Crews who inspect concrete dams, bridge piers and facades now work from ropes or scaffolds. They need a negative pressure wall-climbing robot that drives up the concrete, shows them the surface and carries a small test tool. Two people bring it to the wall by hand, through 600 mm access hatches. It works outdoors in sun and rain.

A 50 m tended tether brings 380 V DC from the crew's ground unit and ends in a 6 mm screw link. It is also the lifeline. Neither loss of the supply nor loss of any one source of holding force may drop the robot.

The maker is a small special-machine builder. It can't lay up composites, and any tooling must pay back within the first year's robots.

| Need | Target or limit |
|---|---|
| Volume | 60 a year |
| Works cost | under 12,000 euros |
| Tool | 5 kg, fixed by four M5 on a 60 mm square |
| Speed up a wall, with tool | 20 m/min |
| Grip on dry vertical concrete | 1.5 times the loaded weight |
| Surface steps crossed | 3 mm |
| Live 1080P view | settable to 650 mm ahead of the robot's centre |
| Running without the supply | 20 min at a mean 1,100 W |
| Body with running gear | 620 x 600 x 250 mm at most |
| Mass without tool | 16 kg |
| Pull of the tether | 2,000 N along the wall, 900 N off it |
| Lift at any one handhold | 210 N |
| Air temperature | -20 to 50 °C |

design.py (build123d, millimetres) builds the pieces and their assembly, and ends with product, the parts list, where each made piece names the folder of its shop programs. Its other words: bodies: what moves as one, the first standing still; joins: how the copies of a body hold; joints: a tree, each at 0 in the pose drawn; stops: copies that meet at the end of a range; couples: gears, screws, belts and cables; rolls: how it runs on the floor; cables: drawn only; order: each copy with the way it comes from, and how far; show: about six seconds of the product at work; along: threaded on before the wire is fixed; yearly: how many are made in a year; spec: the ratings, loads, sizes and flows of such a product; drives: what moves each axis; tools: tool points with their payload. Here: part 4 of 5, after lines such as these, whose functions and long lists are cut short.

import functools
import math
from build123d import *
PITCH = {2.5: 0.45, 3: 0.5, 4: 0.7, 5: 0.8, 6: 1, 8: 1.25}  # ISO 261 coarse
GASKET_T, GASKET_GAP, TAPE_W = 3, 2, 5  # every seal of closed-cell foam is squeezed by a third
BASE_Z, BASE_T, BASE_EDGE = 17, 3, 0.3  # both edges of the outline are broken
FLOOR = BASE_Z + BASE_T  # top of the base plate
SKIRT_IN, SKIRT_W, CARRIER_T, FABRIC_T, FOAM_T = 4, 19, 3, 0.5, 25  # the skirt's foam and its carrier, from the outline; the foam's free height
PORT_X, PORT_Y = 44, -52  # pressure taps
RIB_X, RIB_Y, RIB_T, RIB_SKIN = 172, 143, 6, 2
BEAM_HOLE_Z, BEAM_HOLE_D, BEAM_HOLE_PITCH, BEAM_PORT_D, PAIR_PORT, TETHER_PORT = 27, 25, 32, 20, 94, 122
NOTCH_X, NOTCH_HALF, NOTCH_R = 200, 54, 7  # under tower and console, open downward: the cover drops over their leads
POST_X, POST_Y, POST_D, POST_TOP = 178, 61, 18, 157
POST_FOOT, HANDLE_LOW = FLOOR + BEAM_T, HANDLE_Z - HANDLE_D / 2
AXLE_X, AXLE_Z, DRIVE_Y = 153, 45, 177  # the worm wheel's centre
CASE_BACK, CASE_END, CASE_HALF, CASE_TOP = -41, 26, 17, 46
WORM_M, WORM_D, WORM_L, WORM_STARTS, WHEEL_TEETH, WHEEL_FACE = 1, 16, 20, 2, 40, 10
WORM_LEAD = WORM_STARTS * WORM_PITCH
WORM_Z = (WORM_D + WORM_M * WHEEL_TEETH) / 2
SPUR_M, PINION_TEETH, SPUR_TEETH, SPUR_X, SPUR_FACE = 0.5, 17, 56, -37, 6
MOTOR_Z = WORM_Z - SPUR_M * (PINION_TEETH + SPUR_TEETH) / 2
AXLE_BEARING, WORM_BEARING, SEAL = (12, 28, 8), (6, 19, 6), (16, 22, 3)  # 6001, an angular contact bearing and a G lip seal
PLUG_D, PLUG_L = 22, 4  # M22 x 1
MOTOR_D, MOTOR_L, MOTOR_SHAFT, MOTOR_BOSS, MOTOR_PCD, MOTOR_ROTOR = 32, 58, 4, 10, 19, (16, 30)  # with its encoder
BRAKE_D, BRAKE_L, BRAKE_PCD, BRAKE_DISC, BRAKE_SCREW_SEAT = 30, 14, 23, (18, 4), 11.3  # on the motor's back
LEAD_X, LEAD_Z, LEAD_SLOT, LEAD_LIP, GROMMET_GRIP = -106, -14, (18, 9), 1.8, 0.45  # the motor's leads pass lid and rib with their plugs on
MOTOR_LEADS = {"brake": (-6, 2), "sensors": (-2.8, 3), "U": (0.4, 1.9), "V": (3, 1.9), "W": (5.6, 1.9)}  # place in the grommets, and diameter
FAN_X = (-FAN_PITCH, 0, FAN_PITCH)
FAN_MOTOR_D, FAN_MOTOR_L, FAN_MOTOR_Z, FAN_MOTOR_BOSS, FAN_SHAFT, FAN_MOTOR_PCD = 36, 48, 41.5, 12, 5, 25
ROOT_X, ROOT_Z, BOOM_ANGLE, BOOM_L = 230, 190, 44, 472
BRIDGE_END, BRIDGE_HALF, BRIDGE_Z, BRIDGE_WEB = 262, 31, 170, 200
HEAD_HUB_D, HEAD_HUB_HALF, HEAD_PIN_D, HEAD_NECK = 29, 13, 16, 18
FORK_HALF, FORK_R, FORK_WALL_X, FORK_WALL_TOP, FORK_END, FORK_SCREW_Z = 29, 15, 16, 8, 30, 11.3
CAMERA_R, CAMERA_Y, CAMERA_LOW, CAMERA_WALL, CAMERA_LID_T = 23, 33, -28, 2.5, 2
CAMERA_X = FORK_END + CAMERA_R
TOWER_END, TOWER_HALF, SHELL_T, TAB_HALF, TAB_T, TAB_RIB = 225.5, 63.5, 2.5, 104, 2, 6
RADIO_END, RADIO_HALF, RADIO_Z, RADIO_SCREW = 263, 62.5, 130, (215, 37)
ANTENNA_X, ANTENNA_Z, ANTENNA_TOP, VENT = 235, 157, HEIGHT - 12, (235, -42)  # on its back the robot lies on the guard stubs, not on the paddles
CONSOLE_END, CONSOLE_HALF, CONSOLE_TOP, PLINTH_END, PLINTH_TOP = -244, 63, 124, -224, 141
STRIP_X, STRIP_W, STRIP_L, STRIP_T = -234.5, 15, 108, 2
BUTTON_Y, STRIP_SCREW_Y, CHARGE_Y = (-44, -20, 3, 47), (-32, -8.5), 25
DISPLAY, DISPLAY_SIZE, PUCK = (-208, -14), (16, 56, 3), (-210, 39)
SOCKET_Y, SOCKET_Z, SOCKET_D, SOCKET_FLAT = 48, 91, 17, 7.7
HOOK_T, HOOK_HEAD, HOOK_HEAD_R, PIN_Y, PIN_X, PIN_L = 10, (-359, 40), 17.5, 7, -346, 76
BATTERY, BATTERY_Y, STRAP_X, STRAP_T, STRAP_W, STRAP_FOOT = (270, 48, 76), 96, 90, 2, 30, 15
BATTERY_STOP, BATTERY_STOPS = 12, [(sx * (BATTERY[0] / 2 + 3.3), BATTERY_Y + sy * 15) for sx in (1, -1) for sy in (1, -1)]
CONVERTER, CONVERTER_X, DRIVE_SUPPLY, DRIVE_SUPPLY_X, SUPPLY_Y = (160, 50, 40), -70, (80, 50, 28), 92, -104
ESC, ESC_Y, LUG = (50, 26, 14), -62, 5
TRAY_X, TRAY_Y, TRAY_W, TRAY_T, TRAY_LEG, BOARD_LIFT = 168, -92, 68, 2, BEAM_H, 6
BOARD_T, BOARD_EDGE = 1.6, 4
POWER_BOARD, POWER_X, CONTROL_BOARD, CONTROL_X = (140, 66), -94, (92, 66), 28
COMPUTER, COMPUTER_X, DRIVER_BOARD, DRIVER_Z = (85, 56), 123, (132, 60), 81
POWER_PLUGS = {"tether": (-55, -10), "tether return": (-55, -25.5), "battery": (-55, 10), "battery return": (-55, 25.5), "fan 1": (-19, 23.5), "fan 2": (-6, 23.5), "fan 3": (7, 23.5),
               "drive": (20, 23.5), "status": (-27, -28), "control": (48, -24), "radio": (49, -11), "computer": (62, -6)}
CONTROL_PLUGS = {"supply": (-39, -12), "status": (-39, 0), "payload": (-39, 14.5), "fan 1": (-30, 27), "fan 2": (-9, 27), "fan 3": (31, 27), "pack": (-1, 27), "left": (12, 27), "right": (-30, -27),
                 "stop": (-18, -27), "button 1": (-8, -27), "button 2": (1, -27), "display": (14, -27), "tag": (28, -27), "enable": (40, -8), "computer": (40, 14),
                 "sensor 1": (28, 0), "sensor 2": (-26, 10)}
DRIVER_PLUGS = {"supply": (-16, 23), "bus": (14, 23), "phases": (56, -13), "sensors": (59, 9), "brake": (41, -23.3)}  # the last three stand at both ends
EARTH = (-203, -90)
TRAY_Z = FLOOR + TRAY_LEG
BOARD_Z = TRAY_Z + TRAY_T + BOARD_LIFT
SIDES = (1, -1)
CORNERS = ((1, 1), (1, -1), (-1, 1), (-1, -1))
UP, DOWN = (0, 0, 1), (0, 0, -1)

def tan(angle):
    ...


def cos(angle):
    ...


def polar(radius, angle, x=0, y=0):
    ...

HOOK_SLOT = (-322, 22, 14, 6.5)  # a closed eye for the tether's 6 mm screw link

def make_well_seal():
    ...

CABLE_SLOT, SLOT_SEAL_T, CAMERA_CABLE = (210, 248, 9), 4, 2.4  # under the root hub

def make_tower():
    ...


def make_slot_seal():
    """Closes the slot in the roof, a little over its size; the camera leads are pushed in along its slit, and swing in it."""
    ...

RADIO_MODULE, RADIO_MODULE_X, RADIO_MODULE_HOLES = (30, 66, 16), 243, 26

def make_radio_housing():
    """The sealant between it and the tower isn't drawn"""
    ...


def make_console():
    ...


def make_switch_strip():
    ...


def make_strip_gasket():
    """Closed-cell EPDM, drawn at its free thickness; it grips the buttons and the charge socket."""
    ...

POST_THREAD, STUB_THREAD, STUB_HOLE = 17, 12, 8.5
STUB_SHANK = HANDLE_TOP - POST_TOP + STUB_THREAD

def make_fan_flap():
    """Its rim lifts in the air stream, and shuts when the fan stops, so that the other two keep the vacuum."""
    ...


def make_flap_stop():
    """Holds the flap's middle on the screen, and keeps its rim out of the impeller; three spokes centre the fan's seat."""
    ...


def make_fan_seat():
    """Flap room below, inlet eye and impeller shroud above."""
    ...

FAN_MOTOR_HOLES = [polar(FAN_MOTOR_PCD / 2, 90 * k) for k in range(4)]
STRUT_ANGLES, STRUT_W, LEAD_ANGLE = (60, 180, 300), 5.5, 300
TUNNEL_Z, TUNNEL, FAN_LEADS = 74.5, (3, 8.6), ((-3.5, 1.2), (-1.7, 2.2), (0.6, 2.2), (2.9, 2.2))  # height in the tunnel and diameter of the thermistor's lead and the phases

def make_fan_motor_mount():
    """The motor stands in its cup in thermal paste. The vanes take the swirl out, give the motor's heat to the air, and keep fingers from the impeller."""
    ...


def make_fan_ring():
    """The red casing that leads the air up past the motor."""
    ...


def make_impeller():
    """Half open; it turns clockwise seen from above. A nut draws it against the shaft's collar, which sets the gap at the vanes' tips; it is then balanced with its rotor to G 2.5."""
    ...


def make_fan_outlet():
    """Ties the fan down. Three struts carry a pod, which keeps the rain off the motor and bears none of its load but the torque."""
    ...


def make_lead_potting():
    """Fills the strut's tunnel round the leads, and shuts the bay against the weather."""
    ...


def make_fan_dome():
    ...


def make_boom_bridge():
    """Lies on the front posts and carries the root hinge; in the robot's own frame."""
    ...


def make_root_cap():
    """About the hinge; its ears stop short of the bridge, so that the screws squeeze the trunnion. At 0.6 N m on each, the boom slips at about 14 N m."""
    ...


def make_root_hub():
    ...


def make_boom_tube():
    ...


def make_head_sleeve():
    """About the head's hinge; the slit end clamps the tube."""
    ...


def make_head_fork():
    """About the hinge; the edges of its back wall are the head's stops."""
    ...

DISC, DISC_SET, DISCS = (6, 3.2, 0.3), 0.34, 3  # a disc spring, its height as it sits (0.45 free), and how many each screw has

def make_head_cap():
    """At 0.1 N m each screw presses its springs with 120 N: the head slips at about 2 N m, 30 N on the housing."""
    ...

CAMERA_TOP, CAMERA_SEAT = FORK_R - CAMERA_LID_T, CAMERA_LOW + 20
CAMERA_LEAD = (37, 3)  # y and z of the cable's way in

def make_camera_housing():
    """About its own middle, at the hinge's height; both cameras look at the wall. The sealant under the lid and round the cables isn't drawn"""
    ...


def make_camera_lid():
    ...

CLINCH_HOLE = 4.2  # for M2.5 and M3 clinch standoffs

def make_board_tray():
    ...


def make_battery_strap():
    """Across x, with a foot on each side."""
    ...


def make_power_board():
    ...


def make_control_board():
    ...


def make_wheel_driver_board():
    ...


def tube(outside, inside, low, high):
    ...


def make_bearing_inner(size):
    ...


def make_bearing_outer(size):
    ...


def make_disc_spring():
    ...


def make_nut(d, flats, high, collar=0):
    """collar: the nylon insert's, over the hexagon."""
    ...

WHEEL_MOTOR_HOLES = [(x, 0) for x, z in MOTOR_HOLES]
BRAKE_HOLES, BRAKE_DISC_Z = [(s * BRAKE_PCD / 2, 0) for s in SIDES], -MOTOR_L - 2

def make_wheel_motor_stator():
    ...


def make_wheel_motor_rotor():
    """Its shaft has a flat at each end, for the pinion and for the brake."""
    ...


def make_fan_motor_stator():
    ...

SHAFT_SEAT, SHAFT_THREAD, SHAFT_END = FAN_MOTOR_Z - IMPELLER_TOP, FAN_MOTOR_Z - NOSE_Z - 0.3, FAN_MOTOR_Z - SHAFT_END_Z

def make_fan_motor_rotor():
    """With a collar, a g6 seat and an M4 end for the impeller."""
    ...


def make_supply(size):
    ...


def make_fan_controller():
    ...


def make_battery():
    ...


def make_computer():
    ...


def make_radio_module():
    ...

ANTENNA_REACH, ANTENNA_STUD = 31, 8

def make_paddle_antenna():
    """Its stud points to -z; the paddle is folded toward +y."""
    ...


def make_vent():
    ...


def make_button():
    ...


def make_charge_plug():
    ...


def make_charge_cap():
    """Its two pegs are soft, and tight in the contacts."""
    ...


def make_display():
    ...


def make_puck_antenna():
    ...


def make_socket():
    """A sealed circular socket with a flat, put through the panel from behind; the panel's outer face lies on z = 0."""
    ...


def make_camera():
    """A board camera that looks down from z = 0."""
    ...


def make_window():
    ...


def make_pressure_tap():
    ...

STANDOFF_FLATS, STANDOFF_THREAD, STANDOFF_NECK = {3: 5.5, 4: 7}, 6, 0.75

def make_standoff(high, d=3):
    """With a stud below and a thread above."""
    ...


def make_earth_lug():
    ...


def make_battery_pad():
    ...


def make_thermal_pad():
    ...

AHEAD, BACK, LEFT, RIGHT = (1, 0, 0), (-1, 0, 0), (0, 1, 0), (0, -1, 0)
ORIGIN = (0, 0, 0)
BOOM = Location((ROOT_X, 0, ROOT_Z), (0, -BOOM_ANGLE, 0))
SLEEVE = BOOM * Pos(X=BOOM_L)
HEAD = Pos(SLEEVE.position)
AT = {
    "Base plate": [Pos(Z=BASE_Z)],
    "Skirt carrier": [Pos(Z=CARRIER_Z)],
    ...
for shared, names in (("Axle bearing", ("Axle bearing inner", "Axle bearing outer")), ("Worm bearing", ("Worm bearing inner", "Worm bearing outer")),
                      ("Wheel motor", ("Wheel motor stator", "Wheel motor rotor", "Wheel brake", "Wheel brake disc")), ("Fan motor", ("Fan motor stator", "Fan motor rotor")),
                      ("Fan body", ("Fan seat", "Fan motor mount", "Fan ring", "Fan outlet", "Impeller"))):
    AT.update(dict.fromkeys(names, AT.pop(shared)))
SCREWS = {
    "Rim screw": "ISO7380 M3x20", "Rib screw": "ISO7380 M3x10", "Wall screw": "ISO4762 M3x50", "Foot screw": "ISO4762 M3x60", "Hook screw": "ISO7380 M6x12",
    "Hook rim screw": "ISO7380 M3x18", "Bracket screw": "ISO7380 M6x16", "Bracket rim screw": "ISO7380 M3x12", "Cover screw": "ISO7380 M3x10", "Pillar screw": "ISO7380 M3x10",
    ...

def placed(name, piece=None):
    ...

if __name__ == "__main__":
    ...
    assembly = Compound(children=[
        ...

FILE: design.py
        *placed("Fan flap", make_fan_flap()),  # Fan flap
        *placed("Flap stop", make_flap_stop()),  # Flap stop
        *placed("Flap screw"),  # Flap screw
        *placed("Fan dome", make_fan_dome()),  # Fan dome
        *placed("Fan motor screw"),  # Fan motor screw
        *placed("Impeller set screw"),  # Impeller set screw
        *placed("Impeller nut", make_nut(4, 7, 2.2)),  # Impeller nut
        *placed("Well seal", make_well_seal()),  # Well seal
        *placed("Fan tie screw"),  # Fan tie screw
        *placed("Pressure tap", make_pressure_tap()),  # Pressure tap
        *placed("Boom bridge", make_boom_bridge()),  # Boom bridge
        *placed("Bridge screw"),  # Bridge screw
        *placed("Tower insert", tube(4, 3, -6, 0)),  # Tower insert
        *placed("Root cap", make_root_cap()),  # Root cap
        *placed("Root cap screw"),  # Root cap screw
        *placed("Root lock screw"),  # Root lock screw
        *placed("Root hub", make_root_hub()),  # Root hub
        *placed("Boom tube", make_boom_tube()),  # Boom tube
        *placed("Head sleeve", make_head_sleeve()),  # Head sleeve
        *placed("Sleeve screw"),  # Sleeve screw
        *placed("Head fork", make_head_fork()),  # Head fork
        *placed("Head cap", make_head_cap()),  # Head cap
        *placed("Head spring", make_disc_spring()),  # Head spring
        *placed("Head cap screw"),  # Head cap screw
        *placed("Fork screw"),  # Fork screw
        *placed("Housing insert", tube(4, 3, -6, 0)),  # Housing insert
        *placed("Camera housing", make_camera_housing()),  # Camera housing
        *placed("Camera lid", make_camera_lid()),  # Camera lid
        *placed("Camera lid screw"),  # Camera lid screw
        *placed("Camera", make_camera()),  # Camera
        *placed("Camera screw"),  # Camera screw
        *placed("Camera window", make_window()),  # Camera window
        *placed("Tower", make_tower()),  # Tower
        *placed("Radio housing", make_radio_housing()),  # Radio housing
        *placed("Slot seal", make_slot_seal()),  # Slot seal
        *placed("Radio housing screw"),  # Radio housing screw
        *placed("Radio module", make_radio_module()),  # Radio module
        *placed("Radio screw"),  # Radio screw
        *placed("Paddle antenna", make_paddle_antenna()),  # Paddle antenna
        *placed("Antenna nut", make_nut(6, 10, 3)),  # Antenna nut
        *placed("Breather vent", make_vent()),  # Breather vent
        *placed("Console", make_console()),  # Console
        *placed("Leg screw"),  # Leg screw
        *placed("Switch strip", make_switch_strip()),  # Switch strip
        *placed("Strip gasket", make_strip_gasket()),  # Strip gasket
        *placed("Strip screw"),  # Strip screw
        *placed("Push button", make_button()),  # Push button
        *placed("Power button", make_button()),  # Power button
        *placed("Drive stop button", make_button()),  # Drive stop button
        *placed("Charge plug", make_charge_plug()),  # Charge plug
        *placed("Charge cap", make_charge_cap()),  # Charge cap
        *placed("Display", make_display()),  # Display
        *placed("Positioning antenna", make_puck_antenna()),  # Positioning antenna
        *placed("Tether socket", make_socket()),  # Tether socket
        *placed("Payload socket", make_socket()),  # Payload socket
        *placed("Socket nut", make_nut(SOCKET_D, 20, 4)),  # Socket nut
        *placed("Earth lug", make_earth_lug()),  # Earth lug
        *placed("Earth screw"),  # Earth screw
        *placed("Earth nut", make_nut(4, 7, 3.2, 1.8)),  # Earth nut
        *placed("Battery", make_battery()),  # Battery
        *placed("Battery stop", make_standoff(BATTERY_STOP)),  # Battery stop
        *placed("Battery pad", make_battery_pad()),  # Battery pad
        *placed("Battery strap", make_battery_strap()),  # Battery strap
        *placed("Strap screw"),  # Strap screw
        *placed("Tether converter", make_supply(CONVERTER)),  # Tether converter
        *placed("Drive converter", make_supply(DRIVE_SUPPLY)),  # Drive converter
        *placed("Fan controller", make_fan_controller()),  # Fan controller
        *placed("Module screw"),  # Module screw
        *placed("Tray leg", make_standoff(TRAY_LEG)),  # Tray leg
        *placed("Board tray", make_board_tray()),  # Board tray
        *placed("Tray screw"),  # Tray screw
        *placed("Board standoff", tube(CLINCH_HOLE, 3, 0, TRAY_T + BOARD_LIFT)),  # Board standoff
        *placed("Computer standoff", tube(CLINCH_HOLE, 2.5, 0, TRAY_T + BOARD_LIFT)),  # Computer standoff
        *placed("Power board", make_power_board()),  # Power board
        *placed("Control board", make_control_board()),  # Control board
        *placed("Computer", make_computer()),  # Computer
        *placed("Board screw"),  # Board screw
        *placed("Computer screw"),  # Computer screw
        *placed("Wheel driver board", make_wheel_driver_board()),  # Wheel driver board
        *placed("Thermal pad", make_thermal_pad()),  # Thermal pad
        *placed("Axle bearing inner", make_bearing_inner(AXLE_BEARING)),  # Axle bearing inner
        *placed("Axle bearing outer", make_bearing_outer(AXLE_BEARING)),  # Axle bearing outer
        *placed("Worm bearing inner", make_bearing_inner(WORM_BEARING)),  # Worm bearing inner
        *placed("Worm bearing outer", make_bearing_outer(WORM_BEARING)),  # Worm bearing outer
        *placed("Wheel motor stator", make_wheel_motor_stator()),  # Wheel motor stator
        *placed("Wheel motor rotor", make_wheel_motor_rotor()),  # Wheel motor rotor
        *placed("Fan motor stator", make_fan_motor_stator()),  # Fan motor stator
        *placed("Fan motor rotor", make_fan_motor_rotor()),  # Fan motor rotor
        *placed("Fan seat", make_fan_seat()),  # Fan seat
        *placed("Fan motor mount", make_fan_motor_mount()),  # Fan motor mount
        *placed("Fan ring", make_fan_ring()),  # Fan ring
        *placed("Fan outlet", make_fan_outlet()),  # Fan outlet
        *placed("Lead potting", make_lead_potting()),  # Lead potting
        *placed("Impeller", make_impeller()),  # Impeller
    ])


def made(folder, material, finish, **more):
    return {"folder": folder, "material": material, "finish": finish, **more}


def bought(name, material, finish, grams, **more):
    return {"bought": name, "material": material, "finish": finish, "grams": grams, **more}


def thread(male, d, start, end, pitch=None):
    return {"male": male, "d": d, "pitch": pitch or PITCH[d], "from": start, "to": end}


def standoff(high, grams, d=3, metal="brass"):
    threads = [thread(True, d, (0, 0, -STANDOFF_NECK), (0, 0, -STANDOFF_THREAD)), thread(False, d, (0, 0, high), (0, 0, high - STANDOFF_THREAD))]
    return bought(f"male-female hexagon standoff M{d} x {high} + 6, {STANDOFF_FLATS[d]} across flats, {metal}", metal, metal, grams, threads=threads)


def foam_tape(wide, grams):
    return bought(f"self-adhesive closed-cell EPDM foam tape {wide} x {GASKET_T}, cut from the roll", "foam", "black foam", grams, flexible=True)


def copies(name, *numbers):
    return [f"{name}-{k}" for k in numbers or range(1, len(AT[name]) + 1)]


def share(name, k, among=4):
    """The copies of a piece that belong to drive or fan k."""
    each = len(AT[name]) // among
    return copies(name, *range((k - 1) * each + 1, k * each + 1))


def handed(name, k):
    sx, sy = CORNERS[k - 1]
    return f"{name} {'left' if sx == sy else 'right'}-{1 if sx > 0 else 2}"


def place_of(copy):
    name, number = copy.rsplit("-", 1)
    return AT[name][int(number) - 1]


def way_of(copy, sign=1):
    return [round(sign * v, 4) + 0 for v in place_of(copy).z_axis.direction]


def put(names, way=UP, travel=160, **more):
    return [{"put": [names] if isinstance(names, str) else names, "from": list(way), "travel": travel, **more}]


def first(*names):
    return [{"put": list(names)}]


def driven_in(names, travel=None, sign=1):
    """Each copy comes along its own axis; screws from a little over their length."""
    names = copies(names) if isinstance(names, str) else names
    travel = travel or float(SCREWS[names[0].rsplit("-", 1)[0]].split("x")[1]) + 1
    ways = {tuple(way_of(n, sign)): None for n in names}
    return [step for way in ways for step in put([n for n in names if tuple(way_of(n, sign)) == way], way, travel)]


def group(name, *steps):
    return [{"group": name, "steps": sum(steps, [])}]


def ring_pair(name, number):
    return [f"{name} inner-{number}", f"{name} outer-{number}"]


def drive_steps(k):
    sx, sy = CORNERS[k - 1]
    end, middle, out, inboard = (sx, 0, 0), (-sx, 0, 0), (0, sy, 0), (0, -sy, 0)
    return (group(f"axle {k}", first(f"Axle-{k}"), put(ring_pair("Axle bearing", 2 * k - 1), out, 70), put(f"Worm wheel key-{k}", UP, 10), put(f"Worm wheel-{k}", out, 60),
                  put(ring_pair("Axle bearing", 2 * k), out, 50))
            + group(f"motor {k}", first(f"Wheel motor stator-{k}", f"Wheel motor rotor-{k}"), put(f"Pinion-{k}", end, 12), put(f"Motor plate-{k}", end, 20), driven_in(share("Motor screw", k)),
                    put([f"Wheel brake-{k}", f"Wheel brake disc-{k}"], middle, 10), driven_in(share("Brake screw", k)))
            + group(f"drive {k}", first(handed("Gear case", k)), put(f"Lip seal-{k}", out, 6), put(share("Dowel", k), middle, 8), put(share("Case dowel", k), DOWN, 8),
                    put(ring_pair("Worm bearing", 2 * k - 1), end, 50),
                    put(f"@axle {k}", inboard, 75), put(f"Gear lid-{k}", inboard, 15), driven_in(share("Gear lid screw", k)),
                    put(f"Worm-{k}", end, 70, lead=WORM_LEAD, at=list(place_of(f"Worm-{k}").position)), put(ring_pair("Worm bearing", 2 * k), end, 15), put(f"Worm plug-{k}", end, 8),
                    [{"put": [f"Spur key-{k}"], "path": [[0, 0, -2], [-sx * 20, 0, 0]]}], put(f"Spur gear-{k}", middle, 25), put(f"Circlip-{k}", middle, 6),
                    put(f"@motor {k}", middle, 20), driven_in(share("Motor plate screw", k)))
            + put(f"@drive {k}") + driven_in(share("Case screw, thread lock", k))
            + group(f"housing {k}", first(handed("Motor housing", k)), put(f"Motor pad-{k}", inboard, 40)) + put(f"@housing {k}", out, 40) + driven_in(share("Housing screw", k))
            + group(f"motor lid {k}", first(f"Motor lid-{k}"), put(f"Lid grommet-{k}", inboard, 8)) + put(f"@motor lid {k}", inboard, 10) + driven_in(share("Motor lid screw", k)))


def wheel_steps(k):
    out = (0, CORNERS[k - 1][1], 0)
    return (put(f"Axle sleeve-{k}", out, 42) + put(f"Wheel key-{k}", UP, 10) + group(f"wheel {k}", first(f"Wheel rim-{k}"), [{"put": [f"Tyre-{k}"], "in_place": "poured"}])
            + put(f"@wheel {k}", out, 30) + put(f"Wheel washer-{k}", out, 50) + driven_in([f"Wheel screw, thread lock-{k}"], 60))


def fan_steps(k):
    return (group(f"valve {k}", first(f"Fan screen-{k}"), put(f"Fan flap-{k}", UP, 5), put(f"Flap stop-{k}", UP, 8), driven_in([f"Flap screw-{k}"]))
            + group(f"fan {k}", first(f"Fan motor mount-{k}"), put([f"Fan motor stator-{k}", f"Fan motor rotor-{k}"], UP, 60), driven_in(share("Fan motor screw", k, 3)),
                    put(f"Impeller-{k}", DOWN, 25), put(f"Impeller nut-{k}", DOWN, 8), driven_in(share("Impeller set screw", k, 3)))
            + put(f"Fan gasket-{k}") + put(f"@valve {k}") + put(f"Fan seat-{k}") + put(f"@fan {k}") + put(f"Fan ring-{k}") + put(f"Fan outlet-{k}") + driven_in(share("Fan tie screw", k, 3))
            + [{"put": [f"Lead potting-{k}"], "in_place": "poured"}] + put(f"Fan dome-{k}", UP, 15) + put(f"Well seal-{k}", UP, 25))


def rib_steps(k):
    inward = way_of(f"Side rib-{k}")
    return group(f"rib {k}", first(f"Side rib-{k}"), put(share("Rib grommet", k, 2), inward, 10), put(share("Thermal pad", k, 2), inward, 10), put(f"Wheel driver board-{k}", inward, 10),
                 driven_in(copies("Board screw", *range(4 * k + 5, 4 * k + 9)))) + put(f"@rib {k}", way_of(f"Side rib-{k}", -1), 20)


DRIVES = dict(enumerate(("front left", "front right", "rear left", "rear right"), 1))
FANS = dict(enumerate(("rear", "middle", "front"), 1))
BOOM_WAY = (cos(BOOM_ANGLE), 0, cos(90 - BOOM_ANGLE))

ORDER = [
    *first("Base plate-1"), *(step for k in DRIVES for step in drive_steps(k)), *put(["Tether converter-1", "Drive converter-1", *copies("Fan controller")]), *driven_in("Module screw"),
    *group("frame", first("Cross beam-2"), put(copies("Beam grommet"), AHEAD, 12), rib_steps(1), put("Cross beam-1", AHEAD, 20), rib_steps(2), driven_in("Beam end screw"), put(copies("Beam dowel"), DOWN, 8)),
    *put("@frame"), *driven_in("Rib screw"), *driven_in("Beam screw"), *put(copies("Case spacer"), UP, 60), *driven_in("Spacer screw"),
    *put("Tether hook-1"), *driven_in("Hook screw"), *driven_in("Tongue screw"), *put("Guide pin-1", BACK, 15), *put("Payload bracket-1"), *driven_in("Bracket screw"), *put(copies("Bracket nut"), UP, 10),
    *put(copies("Post")), *driven_in("Post screw"), *put(copies("Pressure tap") + copies("Fan post")), *put(copies("Inlet mesh"), DOWN, 10),
    *(step for k in FANS for step in fan_steps(k)), *put(copies("Deck pillar")), *driven_in("Pillar screw"),
    *put(copies("Battery stop")), *put(copies("Battery pad", 3, 4)), *put("Battery-1"), *put(copies("Battery pad", 1, 2)), *put(copies("Battery strap")), *driven_in("Strap screw"),
    *driven_in("Earth screw"), *put("Earth lug-1"), *put("Earth nut-1", UP, 12), *put(copies("Tray leg")), *group("tray", first("Board tray-1"), put(copies("Board standoff") + copies("Computer standoff"), DOWN, 12)), *put("@tray"), *driven_in("Tray screw"),
    *put(["Power board-1", "Control board-1", "Computer-1"]), *driven_in(copies("Board screw")[:8]), *driven_in("Computer screw"),
    *put(copies("Rim corner left") + copies("Rim corner right") + copies("Rim side")),
    *group("skirt", first("Skirt carrier-1"), put("Skirt foam-1", DOWN, 30), [{"put": ["Skirt sleeve-1"], "in_place": "wound"}]), *put("@skirt", DOWN, 20),
    *driven_in("Rim screw"), *driven_in("Hook rim screw"), *driven_in("Bracket rim screw"),
    *group("rear wall", first("Rear wall-1"), put(copies("Wall insert") + copies("Air filter"), BACK, 15)), *put("@rear wall"), *put("End wall-1"), *driven_in("Wall screw"),
    # The leads of console, radio and cameras are plugged in now, with length to spare, and lie over the sills while the cover goes on
    *put(copies("Sill gasket")), *put(copies("Wing seal")),
    *group("cover", first("Cover-1"), put(copies("Post seal"), DOWN, 10), put(["Tower seal-1", "Console seal-1"], UP, 60)), *put("@cover"), *driven_in("Cover screw"),
    *group("strip", first("Switch strip-1"), put([*copies("Push button"), "Power button-1", "Drive stop button-1", "Charge plug-1"], UP, 20), put("Strip gasket-1", DOWN, 20)),
    *group("console", first("Console-1"), put(["Tether socket-1", "Payload socket-1"], AHEAD, 50), put(copies("Socket nut"), BACK, 20), put("@strip", UP, 25), driven_in("Strip screw"),
           put(["Charge cap-1", "Display-1", "Positioning antenna-1"], UP, 10)), *put("@console"), *driven_in("Leg screw"),
    *group("tower", first("Tower-1"), put(copies("Tower insert"), UP, 20)), *put("@tower"), *driven_in("Foot screw"),
    *group("radio", first("Radio housing-1"), driven_in("Paddle antenna", 12), driven_in("Antenna nut", 8), put("Breather vent-1", UP, 8), put("Radio module-1", BACK, 50), driven_in("Radio screw"),
           put("Slot seal-1", UP, 10)),
    *put("@radio", AHEAD, 20), *driven_in("Radio housing screw"), *put("Boom bridge-1", UP, 60), *driven_in("Bridge screw"), *put(copies("Post collar"), UP, 20), *put("Handle-1", UP, 60), *put(copies("Guard stub"), UP, 50),
    *group("boom", first("Root hub-1"), put("Boom tube-1", BOOM_WAY, 40)), *put("@boom", UP, 40), *put(copies("Root cap"), UP, 20), *driven_in("Root cap screw"), *driven_in("Root lock screw"),
    *put("Head sleeve-1", BOOM_WAY, 30), *driven_in("Sleeve screw"),
    *group("head", first("Camera housing-1"), put(copies("Housing insert"), BACK, 10), put(copies("Camera window"), DOWN, 5), put(copies("Camera"), UP, 45), driven_in("Camera screw"),
           put("Camera lid-1", UP, 10), driven_in("Camera lid screw"), put("Head fork-1", BACK, 10), driven_in("Fork screw")),
    *put("@head", AHEAD, 30), *put(copies("Head cap"), BACK, 20), *(step for k in range(DISCS) for step in put(share("Head spring", k + 1, DISCS), BACK, 12)), *driven_in("Head cap screw"),
    *(step for k in DRIVES for step in wheel_steps(k))]

BODIES = {
    "body": [],
    "boom": ["Root hub-1", "Boom tube-1", "Head sleeve-1", *copies("Sleeve screw")],
    "head": [c for name in ("Head fork", "Head cap", "Head spring", "Head cap screw", "Fork screw", "Housing insert", "Camera housing", "Camera lid", "Camera lid screw", "Camera", "Camera screw", "Camera window") for c in copies(name)]}
JOINS = [
    ["Skirt foam-1", "Skirt carrier-1", "glue"], ["Skirt sleeve-1", "Skirt foam-1", "glue"], *([c, "Base plate-1", "glue"] for c in copies("Inlet mesh")),
    *([f"Wing seal-{k}", f"Side rib-{k}", "glue"] for k in (1, 2)), ["Sill gasket-1", "End wall-1", "glue"], ["Sill gasket-2", "Rear wall-1", "glue"], *([c, "Rear wall-1", "snap"] for c in copies("Air filter")),
    *([c, "Cover-1", "glue"] for c in (*copies("Post seal"), "Tower seal-1", "Console seal-1")), ["Slot seal-1", "Radio housing-1", "glue"], *([f"Beam dowel-{k}", f"Cross beam-{k}", "press"] for k in (1, 2)),
    *([c, "Board tray-1", "press"] for c in copies("Board standoff") + copies("Computer standoff")),
    *([c, "Tower-1", "press"] for c in copies("Tower insert")), *([c, "Camera housing-1", "press"] for c in copies("Housing insert")), *([c, "Rear wall-1", "press"] for c in copies("Wall insert")),  # melted in
    *([c, "Camera housing-1", "glue"] for c in copies("Camera window")), *([c, f"Side rib-{k}", "glue"] for k in (1, 2) for c in share("Thermal pad", k, 2)),
    ["Breather vent-1", "Radio housing-1", "glue"], ["Charge cap-1", "Charge plug-1", "press"], ["Display-1", "Console-1", "glue"], ["Positioning antenna-1", "Console-1", "glue"],
    *([pad, "Battery-1", "glue"] for pad in copies("Battery pad")), ["Guide pin-1", "Tether hook-1", "glue"], ["Boom tube-1", "Root hub-1", "glue"], ["Head sleeve-1", "Boom tube-1", "clamp"]]
JOINTS, COUPLES, MOTORS = [], [], []

# 0.18 N m x 66 x 0.68 gives 8 N m at the wheel with a friction of 0.045 in the mesh; 4700 rpm gives 20 m/min. The flanks then bear 285 MPa.
# With its lead of 7.1 degrees the worm doesn't lock. The brake holds the wheel: 0.1 N m x 66 is 6.6 N m, against 2.5 N m of weight and payload.
# A drive loses 20 W in a climb with payload, and its case and housing run 27 to 39 K over the air; at its rating 47 W, and 56 to 80 K.
# The driver board reads the motor's thermistor, and slows the robot from 120 C.
WHEEL_SPEED = math.degrees(20000 / 60 / AXLE_Z)
for k, corner in DRIVES.items():
    wheel, worm, motor, case = f"{corner} wheel", f"{corner} worm", f"{corner} rotor", handed("Gear case", k)
    BODIES[wheel] = [c for name in ("Axle", "Axle bearing inner", "Worm wheel", "Worm wheel key", "Wheel key", "Axle sleeve", "Wheel rim", "Tyre", "Wheel washer", "Wheel screw, thread lock") for c in share(name, k)]
    BODIES[worm] = [c for name in ("Worm", "Worm bearing inner", "Spur gear", "Spur key", "Circlip") for c in share(name, k)]
    BODIES[motor] = [f"Wheel motor rotor-{k}", f"Pinion-{k}", f"Wheel brake disc-{k}"]
    JOINS += [[f"Tyre-{k}", f"Wheel rim-{k}", "overmould"], [f"Pinion-{k}", f"Wheel motor rotor-{k}", "glue"], [f"Lip seal-{k}", case, "press"], *([c, case, "press"] for c in share("Dowel", k) + share("Case dowel", k)),
              [f"Wheel brake disc-{k}", f"Wheel motor rotor-{k}", "glue"], [f"Motor pad-{k}", handed("Motor housing", k), "glue"],
              *([c, f"Axle-{k}", "press"] for c in share("Axle bearing inner", k)), *([c, f"Worm-{k}", "press"] for c in share("Worm bearing inner", k))]
    JOINTS += [{"name": name, "type": "hinge", "on": "body", "moves": name, "at": list(place_of(f"{copy}-{k}").position), "axis": axis} for name, copy, axis in ((wheel, "Axle", LEFT), (worm, "Worm", AHEAD), (motor, "Pinion", AHEAD))]
    COUPLES += [{"follows": worm, "drive": wheel, "ratio": -WHEEL_TEETH / WORM_STARTS, "between": [f"Worm-{k}", f"Worm wheel-{k}"]},
                {"follows": motor, "drive": worm, "ratio": -SPUR_TEETH / PINION_TEETH, "between": [f"Pinion-{k}", f"Spur gear-{k}"]}]
    MOTORS.append({"joint": wheel, "by": [f"Wheel motor stator-{k}", f"Wheel motor rotor-{k}"], "rated": 8, "peak": 14, "speed": WHEEL_SPEED, "brake": True})

# A 72 mm impeller at 33,000 rpm gives about 7 kPa shut, and 6.4 kPa at 40 l/s, of which mesh, screen and flap take 1.4.
# So the three hold 5 kPa against a mean gap of 1.2 mm under the skirt. On 0.166 m2 that presses the tyres on with 740 N: they grip with 440 N, and a climb with payload asks 290.
for k, where in FANS.items():
    fan = f"{where} fan"
    BODIES[fan] = [f"Fan motor rotor-{k}", f"Impeller-{k}", f"Impeller nut-{k}", *share("Impeller set screw", k, 3)]
    JOINS += [[f"Fan dome-{k}", f"Fan outlet-{k}", "glue"], [f"Well seal-{k}", f"Fan outlet-{k}", "glue"], [f"Lead potting-{k}", f"Fan outlet-{k}", "glue"]]
    JOINTS.append({"name": fan, "type": "hinge", "on": "body", "moves": fan, "at": [FAN_X[k - 1], 0, FLOOR + FAN_MOTOR_Z], "axis": DOWN})
    MOTORS.append({"joint": fan, "by": [f"Fan motor stator-{k}", f"Fan motor rotor-{k}"], "rated": 0.2, "peak": 0.3, "speed": 33000 * 6})


def neck_stop(edge_z):
    """How near the boom comes to the head's forward line before its neck meets that edge of the fork."""
    return math.degrees(math.atan2(edge_z, FORK_WALL_X) + math.asin(HEAD_NECK / 2 / math.hypot(FORK_WALL_X, edge_z)))


BOOM_RANGE = [-BOOM_ANGLE, 90 - BOOM_ANGLE]
HEAD_RANGE = [round(BOOM_ANGLE - 180 + neck_stop(FORK_R), 1), round(BOOM_ANGLE + 180 - neck_stop(FORK_WALL_TOP), 1)]
JOINTS += [{"name": "boom lift", "type": "hinge", "on": "body", "moves": "boom", "at": [ROOT_X, 0, ROOT_Z], "axis": RIGHT, "range": BOOM_RANGE, "holds_by": ["Root lock screw-1", "Root hub-1"]},
           {"name": "head tilt", "type": "hinge", "on": "boom", "moves": "head", "at": list(HEAD.position), "axis": RIGHT, "range": HEAD_RANGE, "holds_by": ["Head cap-1", "Head sleeve-1"]}]

# 380 V DC, 9.6 A: from the ground unit by the tether socket to the tether converter, on 1.5 mm2; the tether's earth core has its own bolt.
# 48 V, 59 A with every drive at its rating (fans 47, wheels 10, the rest 2): from the tether converter or the battery, on 10 mm2 with ring lugs, joined by ideal diodes
#   on the power board. The charge plug goes to the battery on 1.5 mm2, and a diode there keeps its contacts dead. Fuses of 25 A feed the three fan
#   controllers on 2.5 mm2, one of 30 A the drive converter on 4 mm2, each by an XT60. At the fans' peak the battery helps the tether converter.
# Power button: one pole goes to the remote-off input of the battery, the other to that of the tether converter, so it switches off the whole 48 V bus.
#   Closed is off: a broken lead doesn't drop the robot. The controller doesn't arm the fans unless it reads the battery's voltage.
# 24 V, 20 A and 34 A at peak: from the drive converter's two fused outputs to the wheel driver boards, on 2.5 mm2 and by an XT60.
#   On the way down the motors brake as generators: the drive converter passes that power back to the 48 V bus, where the fans use it.
# Stop: the button opens the RUN line. That switches off the drive converter and the payload's 12 V, and gates on the driver boards shut every bridge and
#   every brake's coil, whatever the controllers do. The brakes' springs hold the wheels, and the fans run on. Pull-downs shut the same gates while a driver's controller is in reset.
# 12 V, 3 A: from the power board to the radio and the control board, where a switch limits the payload socket to 1.2 A. 5 V, 3 A: to the computer.
# Status cable: the voltages of tether, battery and bus, and a standby 12 V from a converter of its own, to the control board. That also reads the battery's thermistor,
#   and reports a lost tether, the charge left and a hot pack by display and radio.
# Wheel motors (4.7 A, 8.2 A at peak): three leads of 0.75 mm2, a cable for Hall sensors, encoder and thermistor, and one for the brake (0.13 A), each to the driver board on that side.
# Fan motors (15.6 A, 23.4 A at peak): three leads of 1.5 mm2 and a thermistor's lead to a fan controller, which takes its pulse from the control board and answers on that line.
#   It stays still from power-up until a second of idle pulses has armed it; only a running fan that loses its pulse goes to full speed.
# Control board: CAN and RUN to both drivers, CAN to the payload socket, three buttons, display, positioning tag, computer, and a hose to each pressure tap.
# Computer: USB to both cameras through tower, root hub, tube and head sleeve, drawn in by their small ends; Ethernet to the radio, which has a lead to each antenna.
# Plugs of unlike supplies differ in series or number of pins: control board JST XH 2, radio XH 3, computer VH 2, payload XH 4, tag PH 4, display ZH 4, status PH 6, drivers' bus PH 5.
# The leads of earth, 48 V, 24 V and the motors' phases are single silicone or FEP cores; each other line below is a sheathed cable with all its cores.
# Plugs, lugs and cable ties are left out, and the two pressure hoses are listed among the cables
BEND = 3.3  # cable diameters
CORE = {0.75: 1.9, 1.5: 3, 2.5: 3.6, 4: 4.4, 10: 6.2}  # over the insulation, by mm2
DUCT_Y, LOW_RUN, HIGH_RUN, TRUNK_Z = -52, 103, 116, 126  # the slot between tray and fans, and three levels over the boards
BOARD_TOP, ESC_TOP, BUTTON_END = BOARD_Z + BOARD_T, FLOOR + ESC[2], CONSOLE_TOP - 17
SOCKET_END, CONVERTER_END, BATTERY_END = CONSOLE_END + 11, CONVERTER_X - CONVERTER[0] / 2, -BATTERY[0] / 2
DRIVE_SUPPLY_END, DRIVE_SUPPLY_SIDE = DRIVE_SUPPLY_X - DRIVE_SUPPLY[0] / 2, SUPPLY_Y + DRIVE_SUPPLY[1] / 2
RADIO_BACK, RADIO_TOP = RADIO_MODULE_X - RADIO_MODULE[0] / 2, RADIO_Z + SHELL_T + RADIO_MODULE[2]
PAIR_X, CROSS_X, TERMINAL_Z, PORT_Z = -193, -164.3, BOARD_TOP + 8, FLOOR + BEAM_HOLE_Z  # the battery's leads cross between the rear posts and the first fan
COMPUTER_END, FRONT_X = COMPUTER_X + COMPUTER[0] / 2, NOTCH_X + 4


def cable(d, colour, *corners, on=()):
    """Straight from corner to corner and bent at each; on names the bodies of the first corners."""
    points, bodies = [Vector(c) for c in corners], [*on, *["body"] * len(corners)]
    ways = [(b - a).normalized() for a, b in zip(points, points[1:])]
    through = [(bodies[0], points[0], ways[0])]
    for body, point, before, after in zip(bodies[1:], points[1:], ways, ways[1:]):
        reach = BEND * d * tan(before.get_angle(after) / 2)
        through += [(body, point - before * reach, before), (body, point + after * reach, after)]
    through.append((bodies[len(ways)], points[-1], ways[-1]))
    return {"d": d, "finish": f"{colour} rubber", "through": [[body, [round(v, 2) for v in point], [round(v, 3) for v in way]] for body, point, way in through]}


def cores(area, colours, across, *corners):
    """Single cores side by side along one way; across is how they lie at its start."""
    points, d = [Vector(c) for c in corners], CORE[area]
    ways = [(b - a).normalized() for a, b in zip(points, points[1:])]
    shifts = [Vector(across) * 1.05 * d]
    for before, after in zip(ways, [*ways[1:], ways[-1]]):
        shifts.append(shifts[-1] - before * (shifts[-1].dot(before + after) / before.dot(before + after)))
    return [cable(d, colour, *(p + shift * (k - (len(colours) - 1) / 2) for p, shift in zip(points, shifts))) for k, colour in enumerate(colours)]


def pair(area, across, *corners):
    return cores(area, ("red", "black"), across, *corners)


def rise(x, y, low, high):
    return [(x, y, low), (x, y, high)]


def from_power(plug, level):
    return rise(POWER_X + POWER_PLUGS[plug][0], TRAY_Y + POWER_PLUGS[plug][1], BOARD_TOP, level)


def to_control(plug, level):
    return rise(CONTROL_X + CONTROL_PLUGS[plug][0], TRAY_Y + CONTROL_PLUGS[plug][1], level, BOARD_TOP)


def on_driver(side, x, y, lift):
    return (AT["Wheel driver board"][SIDES.index(side)] * Pos(x, y, BOARD_T + lift)).position


def to_driver(side, plug, lift):
    return [on_driver(side, *DRIVER_PLUGS[plug], lift), on_driver(side, *DRIVER_PLUGS[plug], 0)]


def bus_leads(end, colour, s):
    """One pole of both sources: to the tether converter back through the rear beam, and to the battery along it."""
    tether, battery = (from_power(source + end, TERMINAL_Z)[1] for source in ("tether", "battery"))
    port, level, y = -PAIR_PORT + 3.3 * s, TERMINAL_Z + 3.5 * (1 + s), BATTERY_Y + 6 * s
    return [cable(CORE[10], colour, tether, (PAIR_X, *tether[1:]), (PAIR_X, port, PORT_Z), (CONVERTER_END, port, PORT_Z)),
            cable(CORE[10], colour, battery, (CROSS_X, battery[1] + 14 - 4 * s, level), (CROSS_X, y, level), (BATTERY_END, y, TERMINAL_Z))]


def trunk(lane):
    """From the console, between the rear post and the first well."""
    return [(-169 - 2.5 * lane, -18, TRUNK_Z), (-147 - 2.5 * lane, -58 - 2.5 * lane, TRUNK_Z)]


def from_button(k, y, z):
    """Through the cover's rear notch at y and z."""
    return [(STRIP_X, BUTTON_Y[k], BUTTON_END), (-224, y, z), (-200, y, z)]


def from_plinth(x, y, top, port_y):
    return [(x - 4, y, top), (x - 4, y, 130), (-230, port_y, 103), (-222, port_y, 88), (-196, port_y, 88)]


def fan_cables(k):
    x, top, leads = FAN_X[k - 1], HIGH_RUN + (6 if k == 2 else 2), []
    for (z, d), colour in zip(FAN_LEADS, ("white", "yellow", "blue", "black")):
        level, knee = FLOOR + TUNNEL_Z + z, polar(59.4 + z, LEAD_ANGLE, x)
        leads.append(cable(d, colour, (x + 19.4 + z, DUCT_Y, ESC_TOP), (*knee, TRAY_Z - 10), (*knee, level), (*polar(FAN_MOTOR_D / 2, LEAD_ANGLE, x), level)))
    return [*pair(2.5, LEFT, *from_power(f"fan {k}", top), *rise(x - 21, DUCT_Y, top, ESC_TOP)),
            cable(1.8, "white", *rise(x - 14, DUCT_Y - 2.5, ESC_TOP, LOW_RUN - 5), *to_control(f"fan {k}", LOW_RUN - 5)), *leads]


def motor_way(corner, lead, body_d, ahead, inside):
    """From under the motor or its brake through both grommets, to behind the rib."""
    (sx, sy), x, level = corner, AXLE_X + LEAD_X + MOTOR_LEADS[lead][0], AXLE_Z + LEAD_Z
    way = [(x + ahead, DRIVE_Y + 6, AXLE_Z + MOTOR_Z - math.sqrt((body_d / 2) ** 2 - 6 ** 2)), (x, DRIVE_Y + 1, level), (x, RIB_Y - inside, level)]
    return [(sx * a, sy * b, c) for a, b, c in way]


def motor_cables(corner):
    """The motor's leads run along the rib, and back into their plugs at the end of the driver board; the brake's rises to its lower edge."""
    (sx, sy), leads = corner, []
    for lead, colour, plug, lane, inside, loop in (("sensors", "grey", "sensors", 0, 12, 112), ("U", "yellow", "phases", 3.5, 8.8, 102), ("V", "blue", "phases", 0, 6.7, 99), ("W", "black", "phases", -3.5, 4.6, 96)):
        way, (x, y) = motor_way(corner, lead, MOTOR_D, 9, inside), DRIVER_PLUGS[plug]
        leads.append(cable(MOTOR_LEADS[lead][1], colour, *way, (sx * loop, *way[-1][1:]), *(on_driver(sy, sx * sy * along, y + lane, 3.5) for along in (loop, x))))
    x, y = DRIVER_PLUGS["brake"]
    return [*leads, cable(MOTOR_LEADS["brake"][1], "red", *motor_way(corner, "brake", BRAKE_D, 0, BOARD_T + 2.5), on_driver(sy, sx * sy * x, y, 2.5))]

def camera_cable(s):
    """s: the left or the right camera; the two cables lie side by side, and end in the computer's middle pair of sockets."""
    gap, plug_z, socket_z = 1.25 * s, CAMERA_SEAT + 4, BOARD_TOP + 7 + 3.5 * s
    inside = [(CAMERA_X - 2.5, CAMERA_Y, plug_z), (CAMERA_X - 12, CAMERA_Y + 1, plug_z)] if s > 0 else [(CAMERA_X, 1.5 - CAMERA_Y, plug_z), (CAMERA_X, CAMERA_LEAD[0] - 1.25, CAMERA_LEAD[1])]
    head = [*inside, *[(FORK_END + 6, CAMERA_LEAD[0] + gap, CAMERA_LEAD[1])] * (s > 0), (-gap, CAMERA_LEAD[0] + gap, 1.5)]
    return cable(CAMERA_CABLE, "black", *((HEAD * Pos(p)).position for p in head), (SLEEVE * Pos(0.5 - gap, gap - 0.5, 0)).position, (BOOM * Pos(Y=gap)).position,
                 (ROOT_X, gap, BRIDGE_Z - 9), (FRONT_X + 8, gap, RADIO_TOP + 4), (FRONT_X, gap, HIGH_RUN), (FRONT_X - gap, gap, socket_z),
                 (FRONT_X - gap, TRAY_Y, socket_z), (COMPUTER_END, TRAY_Y, socket_z), on=["head"] * len(head) + ["boom"] * 2)


def from_radio(y):
    return [(RADIO_BACK, y, RADIO_TOP - 7), (FRONT_X + 3, y, RADIO_TOP - 7)]


CABLES = [
    cable(7, "orange", (SOCKET_END, -SOCKET_Y, SOCKET_Z), (-203, -SOCKET_Y, SOCKET_Z), (-203, -TETHER_PORT, PORT_Z), (CONVERTER_END, -TETHER_PORT, PORT_Z)),
    cable(CORE[1.5], "green", (SOCKET_END, 5.5 - SOCKET_Y, SOCKET_Z), (EARTH[0], 5.5 - SOCKET_Y, SOCKET_Z), (EARTH[0], EARTH[1] + 26, FLOOR + 2), (EARTH[0], EARTH[1] + 14, FLOOR + 2)),
    *bus_leads("", "red", 1), *bus_leads(" return", "black", -1),
    *pair(1.5, LEFT, (STRIP_X, CHARGE_Y, CONSOLE_TOP - 14), (-226, CHARGE_Y + 8, 94), (-200, SOCKET_Y - 8, 94), (-196, BATTERY_Y + 16, 77), (BATTERY_END, BATTERY_Y + 16, 77)),
    cable(2, "white", *from_button(3, SOCKET_Y, 100), (-196, BATTERY_Y + 16, 85), (BATTERY_END, BATTERY_Y + 16, 85)),
    cable(2, "white", *from_button(3, SOCKET_Y - 4, 102)[:2], (-197, SOCKET_Y - 6, 108), (-197, -PAIR_PORT, 108), (-197, 4 - TETHER_PORT, PORT_Z + 4), (CONVERTER_END, 4 - TETHER_PORT, PORT_Z + 4)),
    cable(2, "white", *to_control("pack", LOW_RUN - 4)[::-1], (37, -50, LOW_RUN - 4), (48.5, -25, LOW_RUN - 4), (48.5, BATTERY_Y - BATTERY[1] / 2, 88)),
    cable(2, "yellow", *from_button(0, BUTTON_Y[0] + 6, 99), *trunk(5), *to_control("stop", TRUNK_Z)),
    cable(2, "yellow", *to_control("enable", LOW_RUN + 4)[::-1], *rise(0, DUCT_Y - 1, LOW_RUN + 4, 45), (30, SUPPLY_Y + 18, 45), (DRIVE_SUPPLY_END, SUPPLY_Y + 18, 45)),
    *pair(4, LEFT, *from_power("drive", HIGH_RUN - 2.5), *rise(74, DUCT_Y + 1, HIGH_RUN - 2.5, FLOOR + 14), (74, DRIVE_SUPPLY_SIDE, FLOOR + 14)),
    *pair(2.5, UP, (64.5, DRIVE_SUPPLY_SIDE, FLOOR + 14), *rise(64.5, DUCT_Y, FLOOR + 14, LOW_RUN - 1), (64.5, 75, LOW_RUN - 1), *to_driver(1, "supply", 45)),
    *pair(2.5, LEFT, (DRIVE_SUPPLY_END, SUPPLY_Y + 9, 38), (26, SUPPLY_Y + 9, 38), *rise(9, DUCT_Y, 40, LOW_RUN), *to_driver(-1, "supply", 30)),
    cable(3, "grey", *to_control("left", LOW_RUN)[::-1], (38, -52, LOW_RUN), (48.5, -25, LOW_RUN), (48.5, 95, LOW_RUN + 5), *to_driver(1, "bus", 25)),
    cable(3, "grey", *to_control("right", LOW_RUN + 1)[::-1], on_driver(-1, *DRIVER_PLUGS["bus"], 10), on_driver(-1, *DRIVER_PLUGS["bus"], 0)),
    cable(2.5, "red", *from_power("control", LOW_RUN - 4), *to_control("supply", LOW_RUN - 4)),
    cable(3, "grey", *from_power("status", LOW_RUN), (-28, -106, LOW_RUN), *to_control("status", LOW_RUN)),
    cable(3, "red", *from_power("computer", HIGH_RUN - 6), *rise(COMPUTER_X - 20, TRAY_Y + 24.5, HIGH_RUN - 6, BOARD_Z + 10)),
    cable(2, "white", *to_control("computer", LOW_RUN - 2)[::-1], *rise(COMPUTER_X - 30, TRAY_Y + 24.5, LOW_RUN - 2, BOARD_Z + 10)),
    cable(2.5, "red", *from_radio(5), (FRONT_X + 4, 5, HIGH_RUN - 2), (FRONT_X + 4, -20, HIGH_RUN - 2), (196, -100, HIGH_RUN - 2), *from_power("radio", HIGH_RUN - 2)[::-1]),
    cable(3.5, "blue", *from_radio(-5), (FRONT_X, -5, BOARD_TOP + 16), (196, TRAY_Y - 18, BOARD_TOP + 16), (COMPUTER_END, TRAY_Y - 18, BOARD_TOP + 8)),
    cable(3, "black", (SOCKET_END, SOCKET_Y + 1, SOCKET_Z), (-215, SOCKET_Y + 3, SOCKET_Z - 2), (-192, SOCKET_Y + 1, SOCKET_Z - 6), *trunk(0), *to_control("payload", TRUNK_Z)),
    cable(2.2, "grey", *from_plinth(*PUCK, PLINTH_TOP, SOCKET_Y - 4), *trunk(1), *to_control("tag", TRUNK_Z)),
    cable(2.2, "grey", *from_plinth(*DISPLAY, PLINTH_TOP - DISPLAY_SIZE[2], -3), *trunk(2), *to_control("display", TRUNK_Z)),
    cable(2, "white", *from_button(2, 3, 98), *trunk(3), *to_control("button 2", TRUNK_Z)),
    cable(2, "white", *from_button(1, -5, 96), *trunk(4), *to_control("button 1", TRUNK_Z)),
    *(cable(4, "grey", *rise(s * PORT_X, PORT_Y, FLOOR + 5, LOW_RUN + 3), *to_control(f"sensor {k}", LOW_RUN + 3)) for k, s in enumerate(SIDES, 1)),
    *(cable(1.8, "black", (ANTENNA_X, s * (RADIO_HALF - ANTENNA_STUD), ANTENNA_Z), *rise(ANTENNA_X, s * 25, ANTENNA_Z, RADIO_TOP)) for s in SIDES),
    *(c for k in FANS for c in fan_cables(k)), *(c for corner in CORNERS for c in motor_cables(corner)), *(camera_cable(s) for s in SIDES)]

ALU, DARK, BLACK, GREEN = "aluminium 6061-T6", "#38383a plastic", "#303032 anodised aluminium", "#a0d159 paint"
WHEEL_MOTOR = "brushless motor 32 x 58, 24 V, 90 W, 0.18 N m, 4700 rpm, Hall sensors, encoder, thermistor and rear shaft"
WHEEL_BRAKE = "spring-applied brake 0.1 N m, 24 V 3 W, bore 4, 30 x 14"
FAN_MOTOR = "brushless motor 36 x 48, 48 V, 700 W, 0.2 N m, 33000 rpm, sensorless, with thermistor, shaft with collar and M4 end"
WORM_THRUST = "angular contact ball bearing 6 x 19 x 6, 25 degrees, 2.4 kN"
BUTTON = dict(material="stainless steel 304", finish="stainless steel", grams=4, threads=[thread(True, 8, ORIGIN, (0, 0, -12), 0.75)])
SOCKET = dict(material="PA6-GF30", finish="#48484a plastic", grams=16, threads=[thread(True, SOCKET_D, (0, 0, -SHELL_T), (0, 0, 17), 1)])
DARK_SCREWS = ("Cover screw", "Wall screw", "Camera lid screw", "Sleeve screw", "Head cap screw")
HOOK_EYE = [HOOK_SLOT[0] - HOOK_SLOT[2] / 2, HOOK_SLOT[1], FLOOR + HOOK_T / 2]

product = {
    "name": "Negative pressure wall-climbing inspection robot",
    "yearly": 60,
    "pieces": {
        "Base plate": made("base_plate", ALU, BLACK),
        "Skirt carrier": made("skirt_carrier", ALU, BLACK),
        "Rim corner left": made("rim_corner_left", "PA12", DARK),
        "Rim corner right": made("rim_corner_right", "PA12", DARK),
        "Rim side": made("rim_side", "PA12", DARK),
        "Side rib": made("side_rib", ALU, BLACK),
        "Cross beam": made("cross_beam", ALU, BLACK),
        "End wall": made("end_wall", "PA12", DARK),
        "Rear wall": made("rear_wall", "PA12", DARK),
        "Sill gasket": made("sill_gasket", "foam", "black foam"),
        "Well seal": made("well_seal", "foam", "black foam"),
        "Post seal": made("post_seal", "foam", "black foam"),
        "Slot seal": made("slot_seal", "foam", "black foam"),
        "Tether hook": made("tether_hook", "aluminium 7075-T6", "#58585a anodised aluminium"),
        "Guide pin": made("guide_pin", "stainless spring steel 301", "blackened steel"),
        "Payload bracket": made("payload_bracket", "aluminium 6063-T6", BLACK),
        "Cover": made("cover", "ASA", "#a0d159 plastic"),
        "Deck pillar": made("deck_pillar", ALU, "aluminium"),
        "Post": made("post", ALU, BLACK, threads=[thread(False, 8, (0, 0, POST_TOP - POST_FOOT), (0, 0, POST_TOP - POST_FOOT - POST_THREAD)), thread(False, 8, ORIGIN, (0, 0, POST_THREAD))]),
        "Post collar": made("post_collar", ALU, BLACK),
        "Handle": made("handle", "PA12", DARK),
        "Guard stub": made("guard_stub", "aluminium 7075-T6", BLACK, threads=[thread(True, 8, (0, 0, -STUB_SHANK), (0, 0, STUB_THREAD + 3 - STUB_SHANK))]),
        "Gear case left": made("gear_case_left", ALU, BLACK, threads=[thread(False, PLUG_D, (CASE_END, 0, WORM_Z), (CASE_END - PLUG_L, 0, WORM_Z), 1)]),
        "Gear case right": made("gear_case_right", ALU, BLACK, threads=[thread(False, PLUG_D, (CASE_END, 0, WORM_Z), (CASE_END - PLUG_L, 0, WORM_Z), 1)]),
        "Case spacer": made("case_spacer", ALU, "aluminium"),
        "Gear lid": made("gear_lid", ALU, BLACK),
        "Axle": made("axle", "stainless steel 420", "stainless steel"),
        "Axle sleeve": made("axle_sleeve", "stainless steel 303", "stainless steel"),
        "Worm": made("worm", "alloy steel 42CrMo4", "steel"),
        "Worm plug": made("worm_plug", ALU, BLACK, threads=[thread(True, PLUG_D, ORIGIN, (0, 0, 0.2 - PLUG_L), 1)]),
        "Spur gear": made("spur_gear", "alloy steel 42CrMo4", "steel"),
        "Pinion": made("pinion", "alloy steel 42CrMo4", "steel"),
        "Motor plate": made("motor_plate", ALU, BLACK),
        "Motor housing left": made("motor_housing_left", ALU, BLACK),
        "Motor housing right": made("motor_housing_right", ALU, BLACK),
        "Motor lid": made("motor_lid", "aluminium 5052-H32", "aluminium"),
        "Wheel rim": made("wheel_rim", ALU, "aluminium"),
        "Tyre": made("tyre", "rubber EPDM", "black rubber"),
        "Fan gasket": made("fan_gasket", "foam", "black foam"),
        "Fan screen": made("fan_screen", "aluminium 5052-H32", "aluminium"),
        "Fan flap": made("fan_flap", "silicone", "grey rubber"),
        "Flap stop": made("flap_stop", "PA12", DARK),
        "Fan seat": made("fan_seat", ALU, BLACK),
        "Fan motor mount": made("fan_motor_mount", ALU, BLACK),
        "Fan ring": made("fan_ring", ALU, "#9a1c2a anodised aluminium"),
        "Impeller": made("impeller", "aluminium 7075-T6", BLACK),
        "Fan outlet": made("fan_outlet", "PA12", "#202022 plastic"),
        "Fan dome": made("fan_dome", "PA12", "#202022 plastic"),
        "Boom bridge": made("boom_bridge", ALU, BLACK),
        "Root cap": made("root_cap", ALU, BLACK),
        "Root hub": made("root_hub", ALU, BLACK),
        "Boom tube": made("boom_tube", "aluminium 7075-T6", BLACK),
        "Head sleeve": made("head_sleeve", ALU, BLACK),
        "Head fork": made("head_fork", ALU, BLACK),
        "Head cap": made("head_cap", ALU, BLACK),
        "Camera housing": made("camera_housing", "PA12", DARK),
        "Camera lid": made("camera_lid", "aluminium 5052-H32", BLACK),
        "Tower": made("tower", "PA12", GREEN),
        "Radio housing": made("radio_housing", "PA12", DARK),
        "Console": made("console", "PA12", GREEN),
        "Switch strip": made("switch_strip", "aluminium 5052-H32", BLACK),
        "Strip gasket": made("strip_gasket", "foam", "black foam"),
        "Battery strap": made("battery_strap", "aluminium 5052-H32", "aluminium"),
        "Board tray": made("board_tray", "aluminium 5052-H32", "aluminium"),
        "Power board": made("power_board", "FR4", "green"),
        "Control board": made("control_board", "FR4", "green"),
        "Wheel driver board": made("wheel_driver_board", "FR4", "green"),
        **{name: {"bought": size, "finish": "blackened stainless steel" if name in DARK_SCREWS else "stainless steel"} for name, size in SCREWS.items()},
        **dict.fromkeys(("Axle bearing inner", "Axle bearing outer"), {"bought": "BEARING 6001"}),
        "Worm bearing inner": bought(WORM_THRUST, "bearing steel", "steel", 2.7),
        "Worm bearing outer": bought(WORM_THRUST, "bearing steel", "steel", 5.5),
        "Worm wheel": bought("throated worm wheel module 1, 40 teeth, for a right-hand two-start worm of 16, bronze CuSn12, bore 12 with keyway", "phosphor bronze", "bronze", 102),
        **dict.fromkeys(("Tower insert", "Housing insert", "Wall insert"), {"bought": "INSERT M3x6"}),
        **dict.fromkeys(("Rib grommet", "Lid grommet"), bought("split oval sealing grommet for an 18 x 9 slot, 2 mm panel, IP65, sold blind and pierced for its leads", "rubber EPDM", "black rubber", 1, flexible=True)),
        "Beam grommet": bought("rubber grommet for a 20 mm hole, 20 x 16, 2 mm panel", "rubber", "black rubber", 1.6, flexible=True),
        "Skirt foam": bought(f"soft reticulated polyether foam strip {SKIRT_W} x {FOAM_T}, 3 kPa, adhesive on both edges, cut from the roll", "foam", "black foam", 28, flexible=True),
        "Skirt sleeve": bought(f"bias-cut polyamide fabric strip 110 x {FABRIC_T} with a low-friction polyurethane coat, cut from the roll", "fabric", "black fabric", 80, flexible=True),
        "Wing seal": foam_tape(RIB_T, 1.2),
        "Tower seal": foam_tape(TAPE_W, 0.6),
        "Console seal": foam_tape(TAPE_W, 0.6),
        "Air filter": bought("louvred push-in filter vent for a 30 mm hole, 3 mm panel, with foam mat, IP54", "TPE", "black rubber", 3.5, flexible=True),
        "Inlet mesh": bought("woven stainless mesh disc 80 x 0.4, 0.5 mm openings", "stainless steel 304", "stainless steel", 3.7),
        "Lead potting": bought("soft polyurethane potting compound, from the cartridge", "polyurethane rubber", "black rubber", 0.3),
        "Head spring": bought("disc spring 6 x 3.2 x 0.3, 0.45 high when free, 120 N, stainless", "stainless spring steel 301", "stainless steel", 0.05, flexible=True),
        **dict.fromkeys(("Dowel", "Case dowel", "Beam dowel"), {"bought": "ISO2338 3x8"}),
        "Impeller nut": {"bought": "ISO4035 M4"},
        "Earth nut": {"bought": "ISO10511 M4"},
        "Bracket nut": {"bought": "ISO4032 M6"},
        "Antenna nut": {"bought": "ISO4035 M6"},
        "Board standoff": {"bought": "STANDOFF M3x8"},
        "Computer standoff": {"bought": "STANDOFF M2.5x8"},
        "Lip seal": bought("radial lip seal G 16 x 22 x 3, FKM", "rubber FKM", "black rubber", 1.5),
        "Worm wheel key": bought("square-ended parallel key DIN6885 B 4 x 4 x 10, steel C45", "steel C45", "bright steel", 1.25),
        "Wheel key": bought("square-ended parallel key DIN6885 B 4 x 4 x 16, steel C45", "steel C45", "bright steel", 2),
        "Spur key": bought("square-ended parallel key DIN6885 B 2 x 2 x 8, steel C45", "steel C45", "bright steel", 0.25),
        "Circlip": bought("shaft circlip DIN 471 6 x 0.7, groove 5.7 x 0.8", "spring steel", "blackened spring steel", 0.14, flexible=True),
        "Wheel washer": bought("large or penny washer M5, 20 x 1.2, stainless", "stainless steel 304", "stainless steel", 2.8),
        "Wheel motor stator": bought(WHEEL_MOTOR, "steel and copper", "steel", 190, threads=[*(thread(False, 3, (*p, 0), (*p, -5.5)) for p in WHEEL_MOTOR_HOLES),
                                                                                             *(thread(False, 2.5, (*p, -MOTOR_L), (*p, 6 - MOTOR_L)) for p in BRAKE_HOLES)]),
        "Wheel motor rotor": bought(WHEEL_MOTOR, "steel", "steel", 50),
        "Wheel brake": bought(WHEEL_BRAKE, "steel and copper", "blackened steel", 50),
        "Wheel brake disc": bought(WHEEL_BRAKE, "steel", "steel", 5),
        "Motor pad": bought("self-adhesive soft thermal gap pad 50 x 14 x 0.75, 3 W/m K", "rubber", "grey rubber", 1.3),
        "Fan motor stator": bought(FAN_MOTOR, "steel and copper", BLACK, 135, threads=[thread(False, 3, (*p, 0), (*p, -5.5)) for p in FAN_MOTOR_HOLES]),
        "Fan motor rotor": bought(FAN_MOTOR, "steel", "steel", 50, threads=[thread(True, 4, (0, 0, SHAFT_THREAD), (0, 0, SHAFT_END))]),
        "Fan controller": bought("brushless speed controller 48 V 30 A, potted, with thermistor input and telemetry; starts only when armed, and holds full speed if the pulse is lost while running", "aluminium", "aluminium", 45),
        "Tether converter": bought("isolated DC converter 380 V to 50 V, 3500 W, potted, with 16 A input fuse and remote-off input", "aluminium", "aluminium", 750),
        "Drive converter": bought("bidirectional DC converter 48 V to 24 V, 1000 W, 60 A peak, potted, with enable input and two outputs fused 30 A", "aluminium", "aluminium", 260),
        "Battery": bought("lithium-ion battery pack 44.4 V 8.4 Ah, 373 Wh, high-rate cells for 80 C, 40 mohm, with protection board, remote-off input, 80 A fuse, diode-blocked charge port fused 10 A and thermistor", "lithium cells in PVC", "#2a4f9c plastic", 1780),
        "Computer": bought("single-board Linux computer 85 x 56, 5 V 3 A, with heat sink", "FR4", "green", 75),
        "Radio module": bought("video and data radio module, 2.4 GHz, 1000 m, 12 V 6 W, Ethernet", "aluminium", "aluminium", 55, threads=[thread(False, 3, (0, s * RADIO_MODULE_HOLES, 0), (0, s * RADIO_MODULE_HOLES, 6)) for s in SIDES]),
        "Paddle antenna": bought("folding paddle antenna 2.4 GHz with M6 bulkhead stud and lead", "ABS", DARK, 14, threads=[thread(True, 6, ORIGIN, (0, 0, -ANTENNA_STUD))]),
        "Breather vent": bought("self-adhesive breather vent for a 10 mm hole", "PA6", "black plastic", 1),
        "Push button": bought("sealed metal push button 8 mm, momentary, 24 V 1 A", **BUTTON),
        "Power button": bought("sealed metal push button 8 mm, latching, two poles, 24 V 1 A", **BUTTON),
        "Earth lug": bought("crimp ring terminal M4 for 1.5 mm2", "copper", "tin", 0.8),
        "Drive stop button": bought("sealed metal push button 8 mm, latching, normally closed, 24 V 1 A", **BUTTON),
        "Charge plug": bought("XT60 panel socket with two screw ears, 60 V 30 A, potted behind, with leads", "PA6", DARK, 6),
        "Charge cap": bought("silicone dust cap for an XT60 socket", "silicone", "#e08a20 rubber", 0.7),
        "Display": bought("OLED display module 256 x 64, 56 x 16, 3.3 V, I2C, on a frame of foam tape", "glass", "#1c1d34 plastic", 6),
        "Positioning antenna": bought("UWB positioning tag with antenna, 28 mm puck, 5 V, serial", "ASA", "#cbe280 plastic", 9),
        "Tether socket": bought("sealed circular panel plug 17 mm, rear-mounted, 4 pins, 500 V 16 A, IP67, potted behind, with leads", **SOCKET),
        "Payload socket": bought("sealed circular panel socket 17 mm, rear-mounted, 7 pins, 125 V 5 A", **SOCKET),
        "Socket nut": bought("panel nut M17 x 1, 20 across flats", "PA6-GF30", "black plastic", 1, threads=[thread(False, SOCKET_D, ORIGIN, (0, 0, 4), 1)]),
        "Camera": bought("USB board camera 1080P, 27 x 27, M12 lens, 5 V, with a 5 x 3 mm plug", "FR4", "black plastic", 12),
        "Camera window": bought("coated glass window 20 x 2", "glass", "clear", 1.6),
        "Pressure tap": bought("hose barb fitting M3, hose 2.5 mm, straight, brass", "brass", "brass", 0.9, threads=[thread(True, 3, ORIGIN, (0, 0, -BASE_T))]),
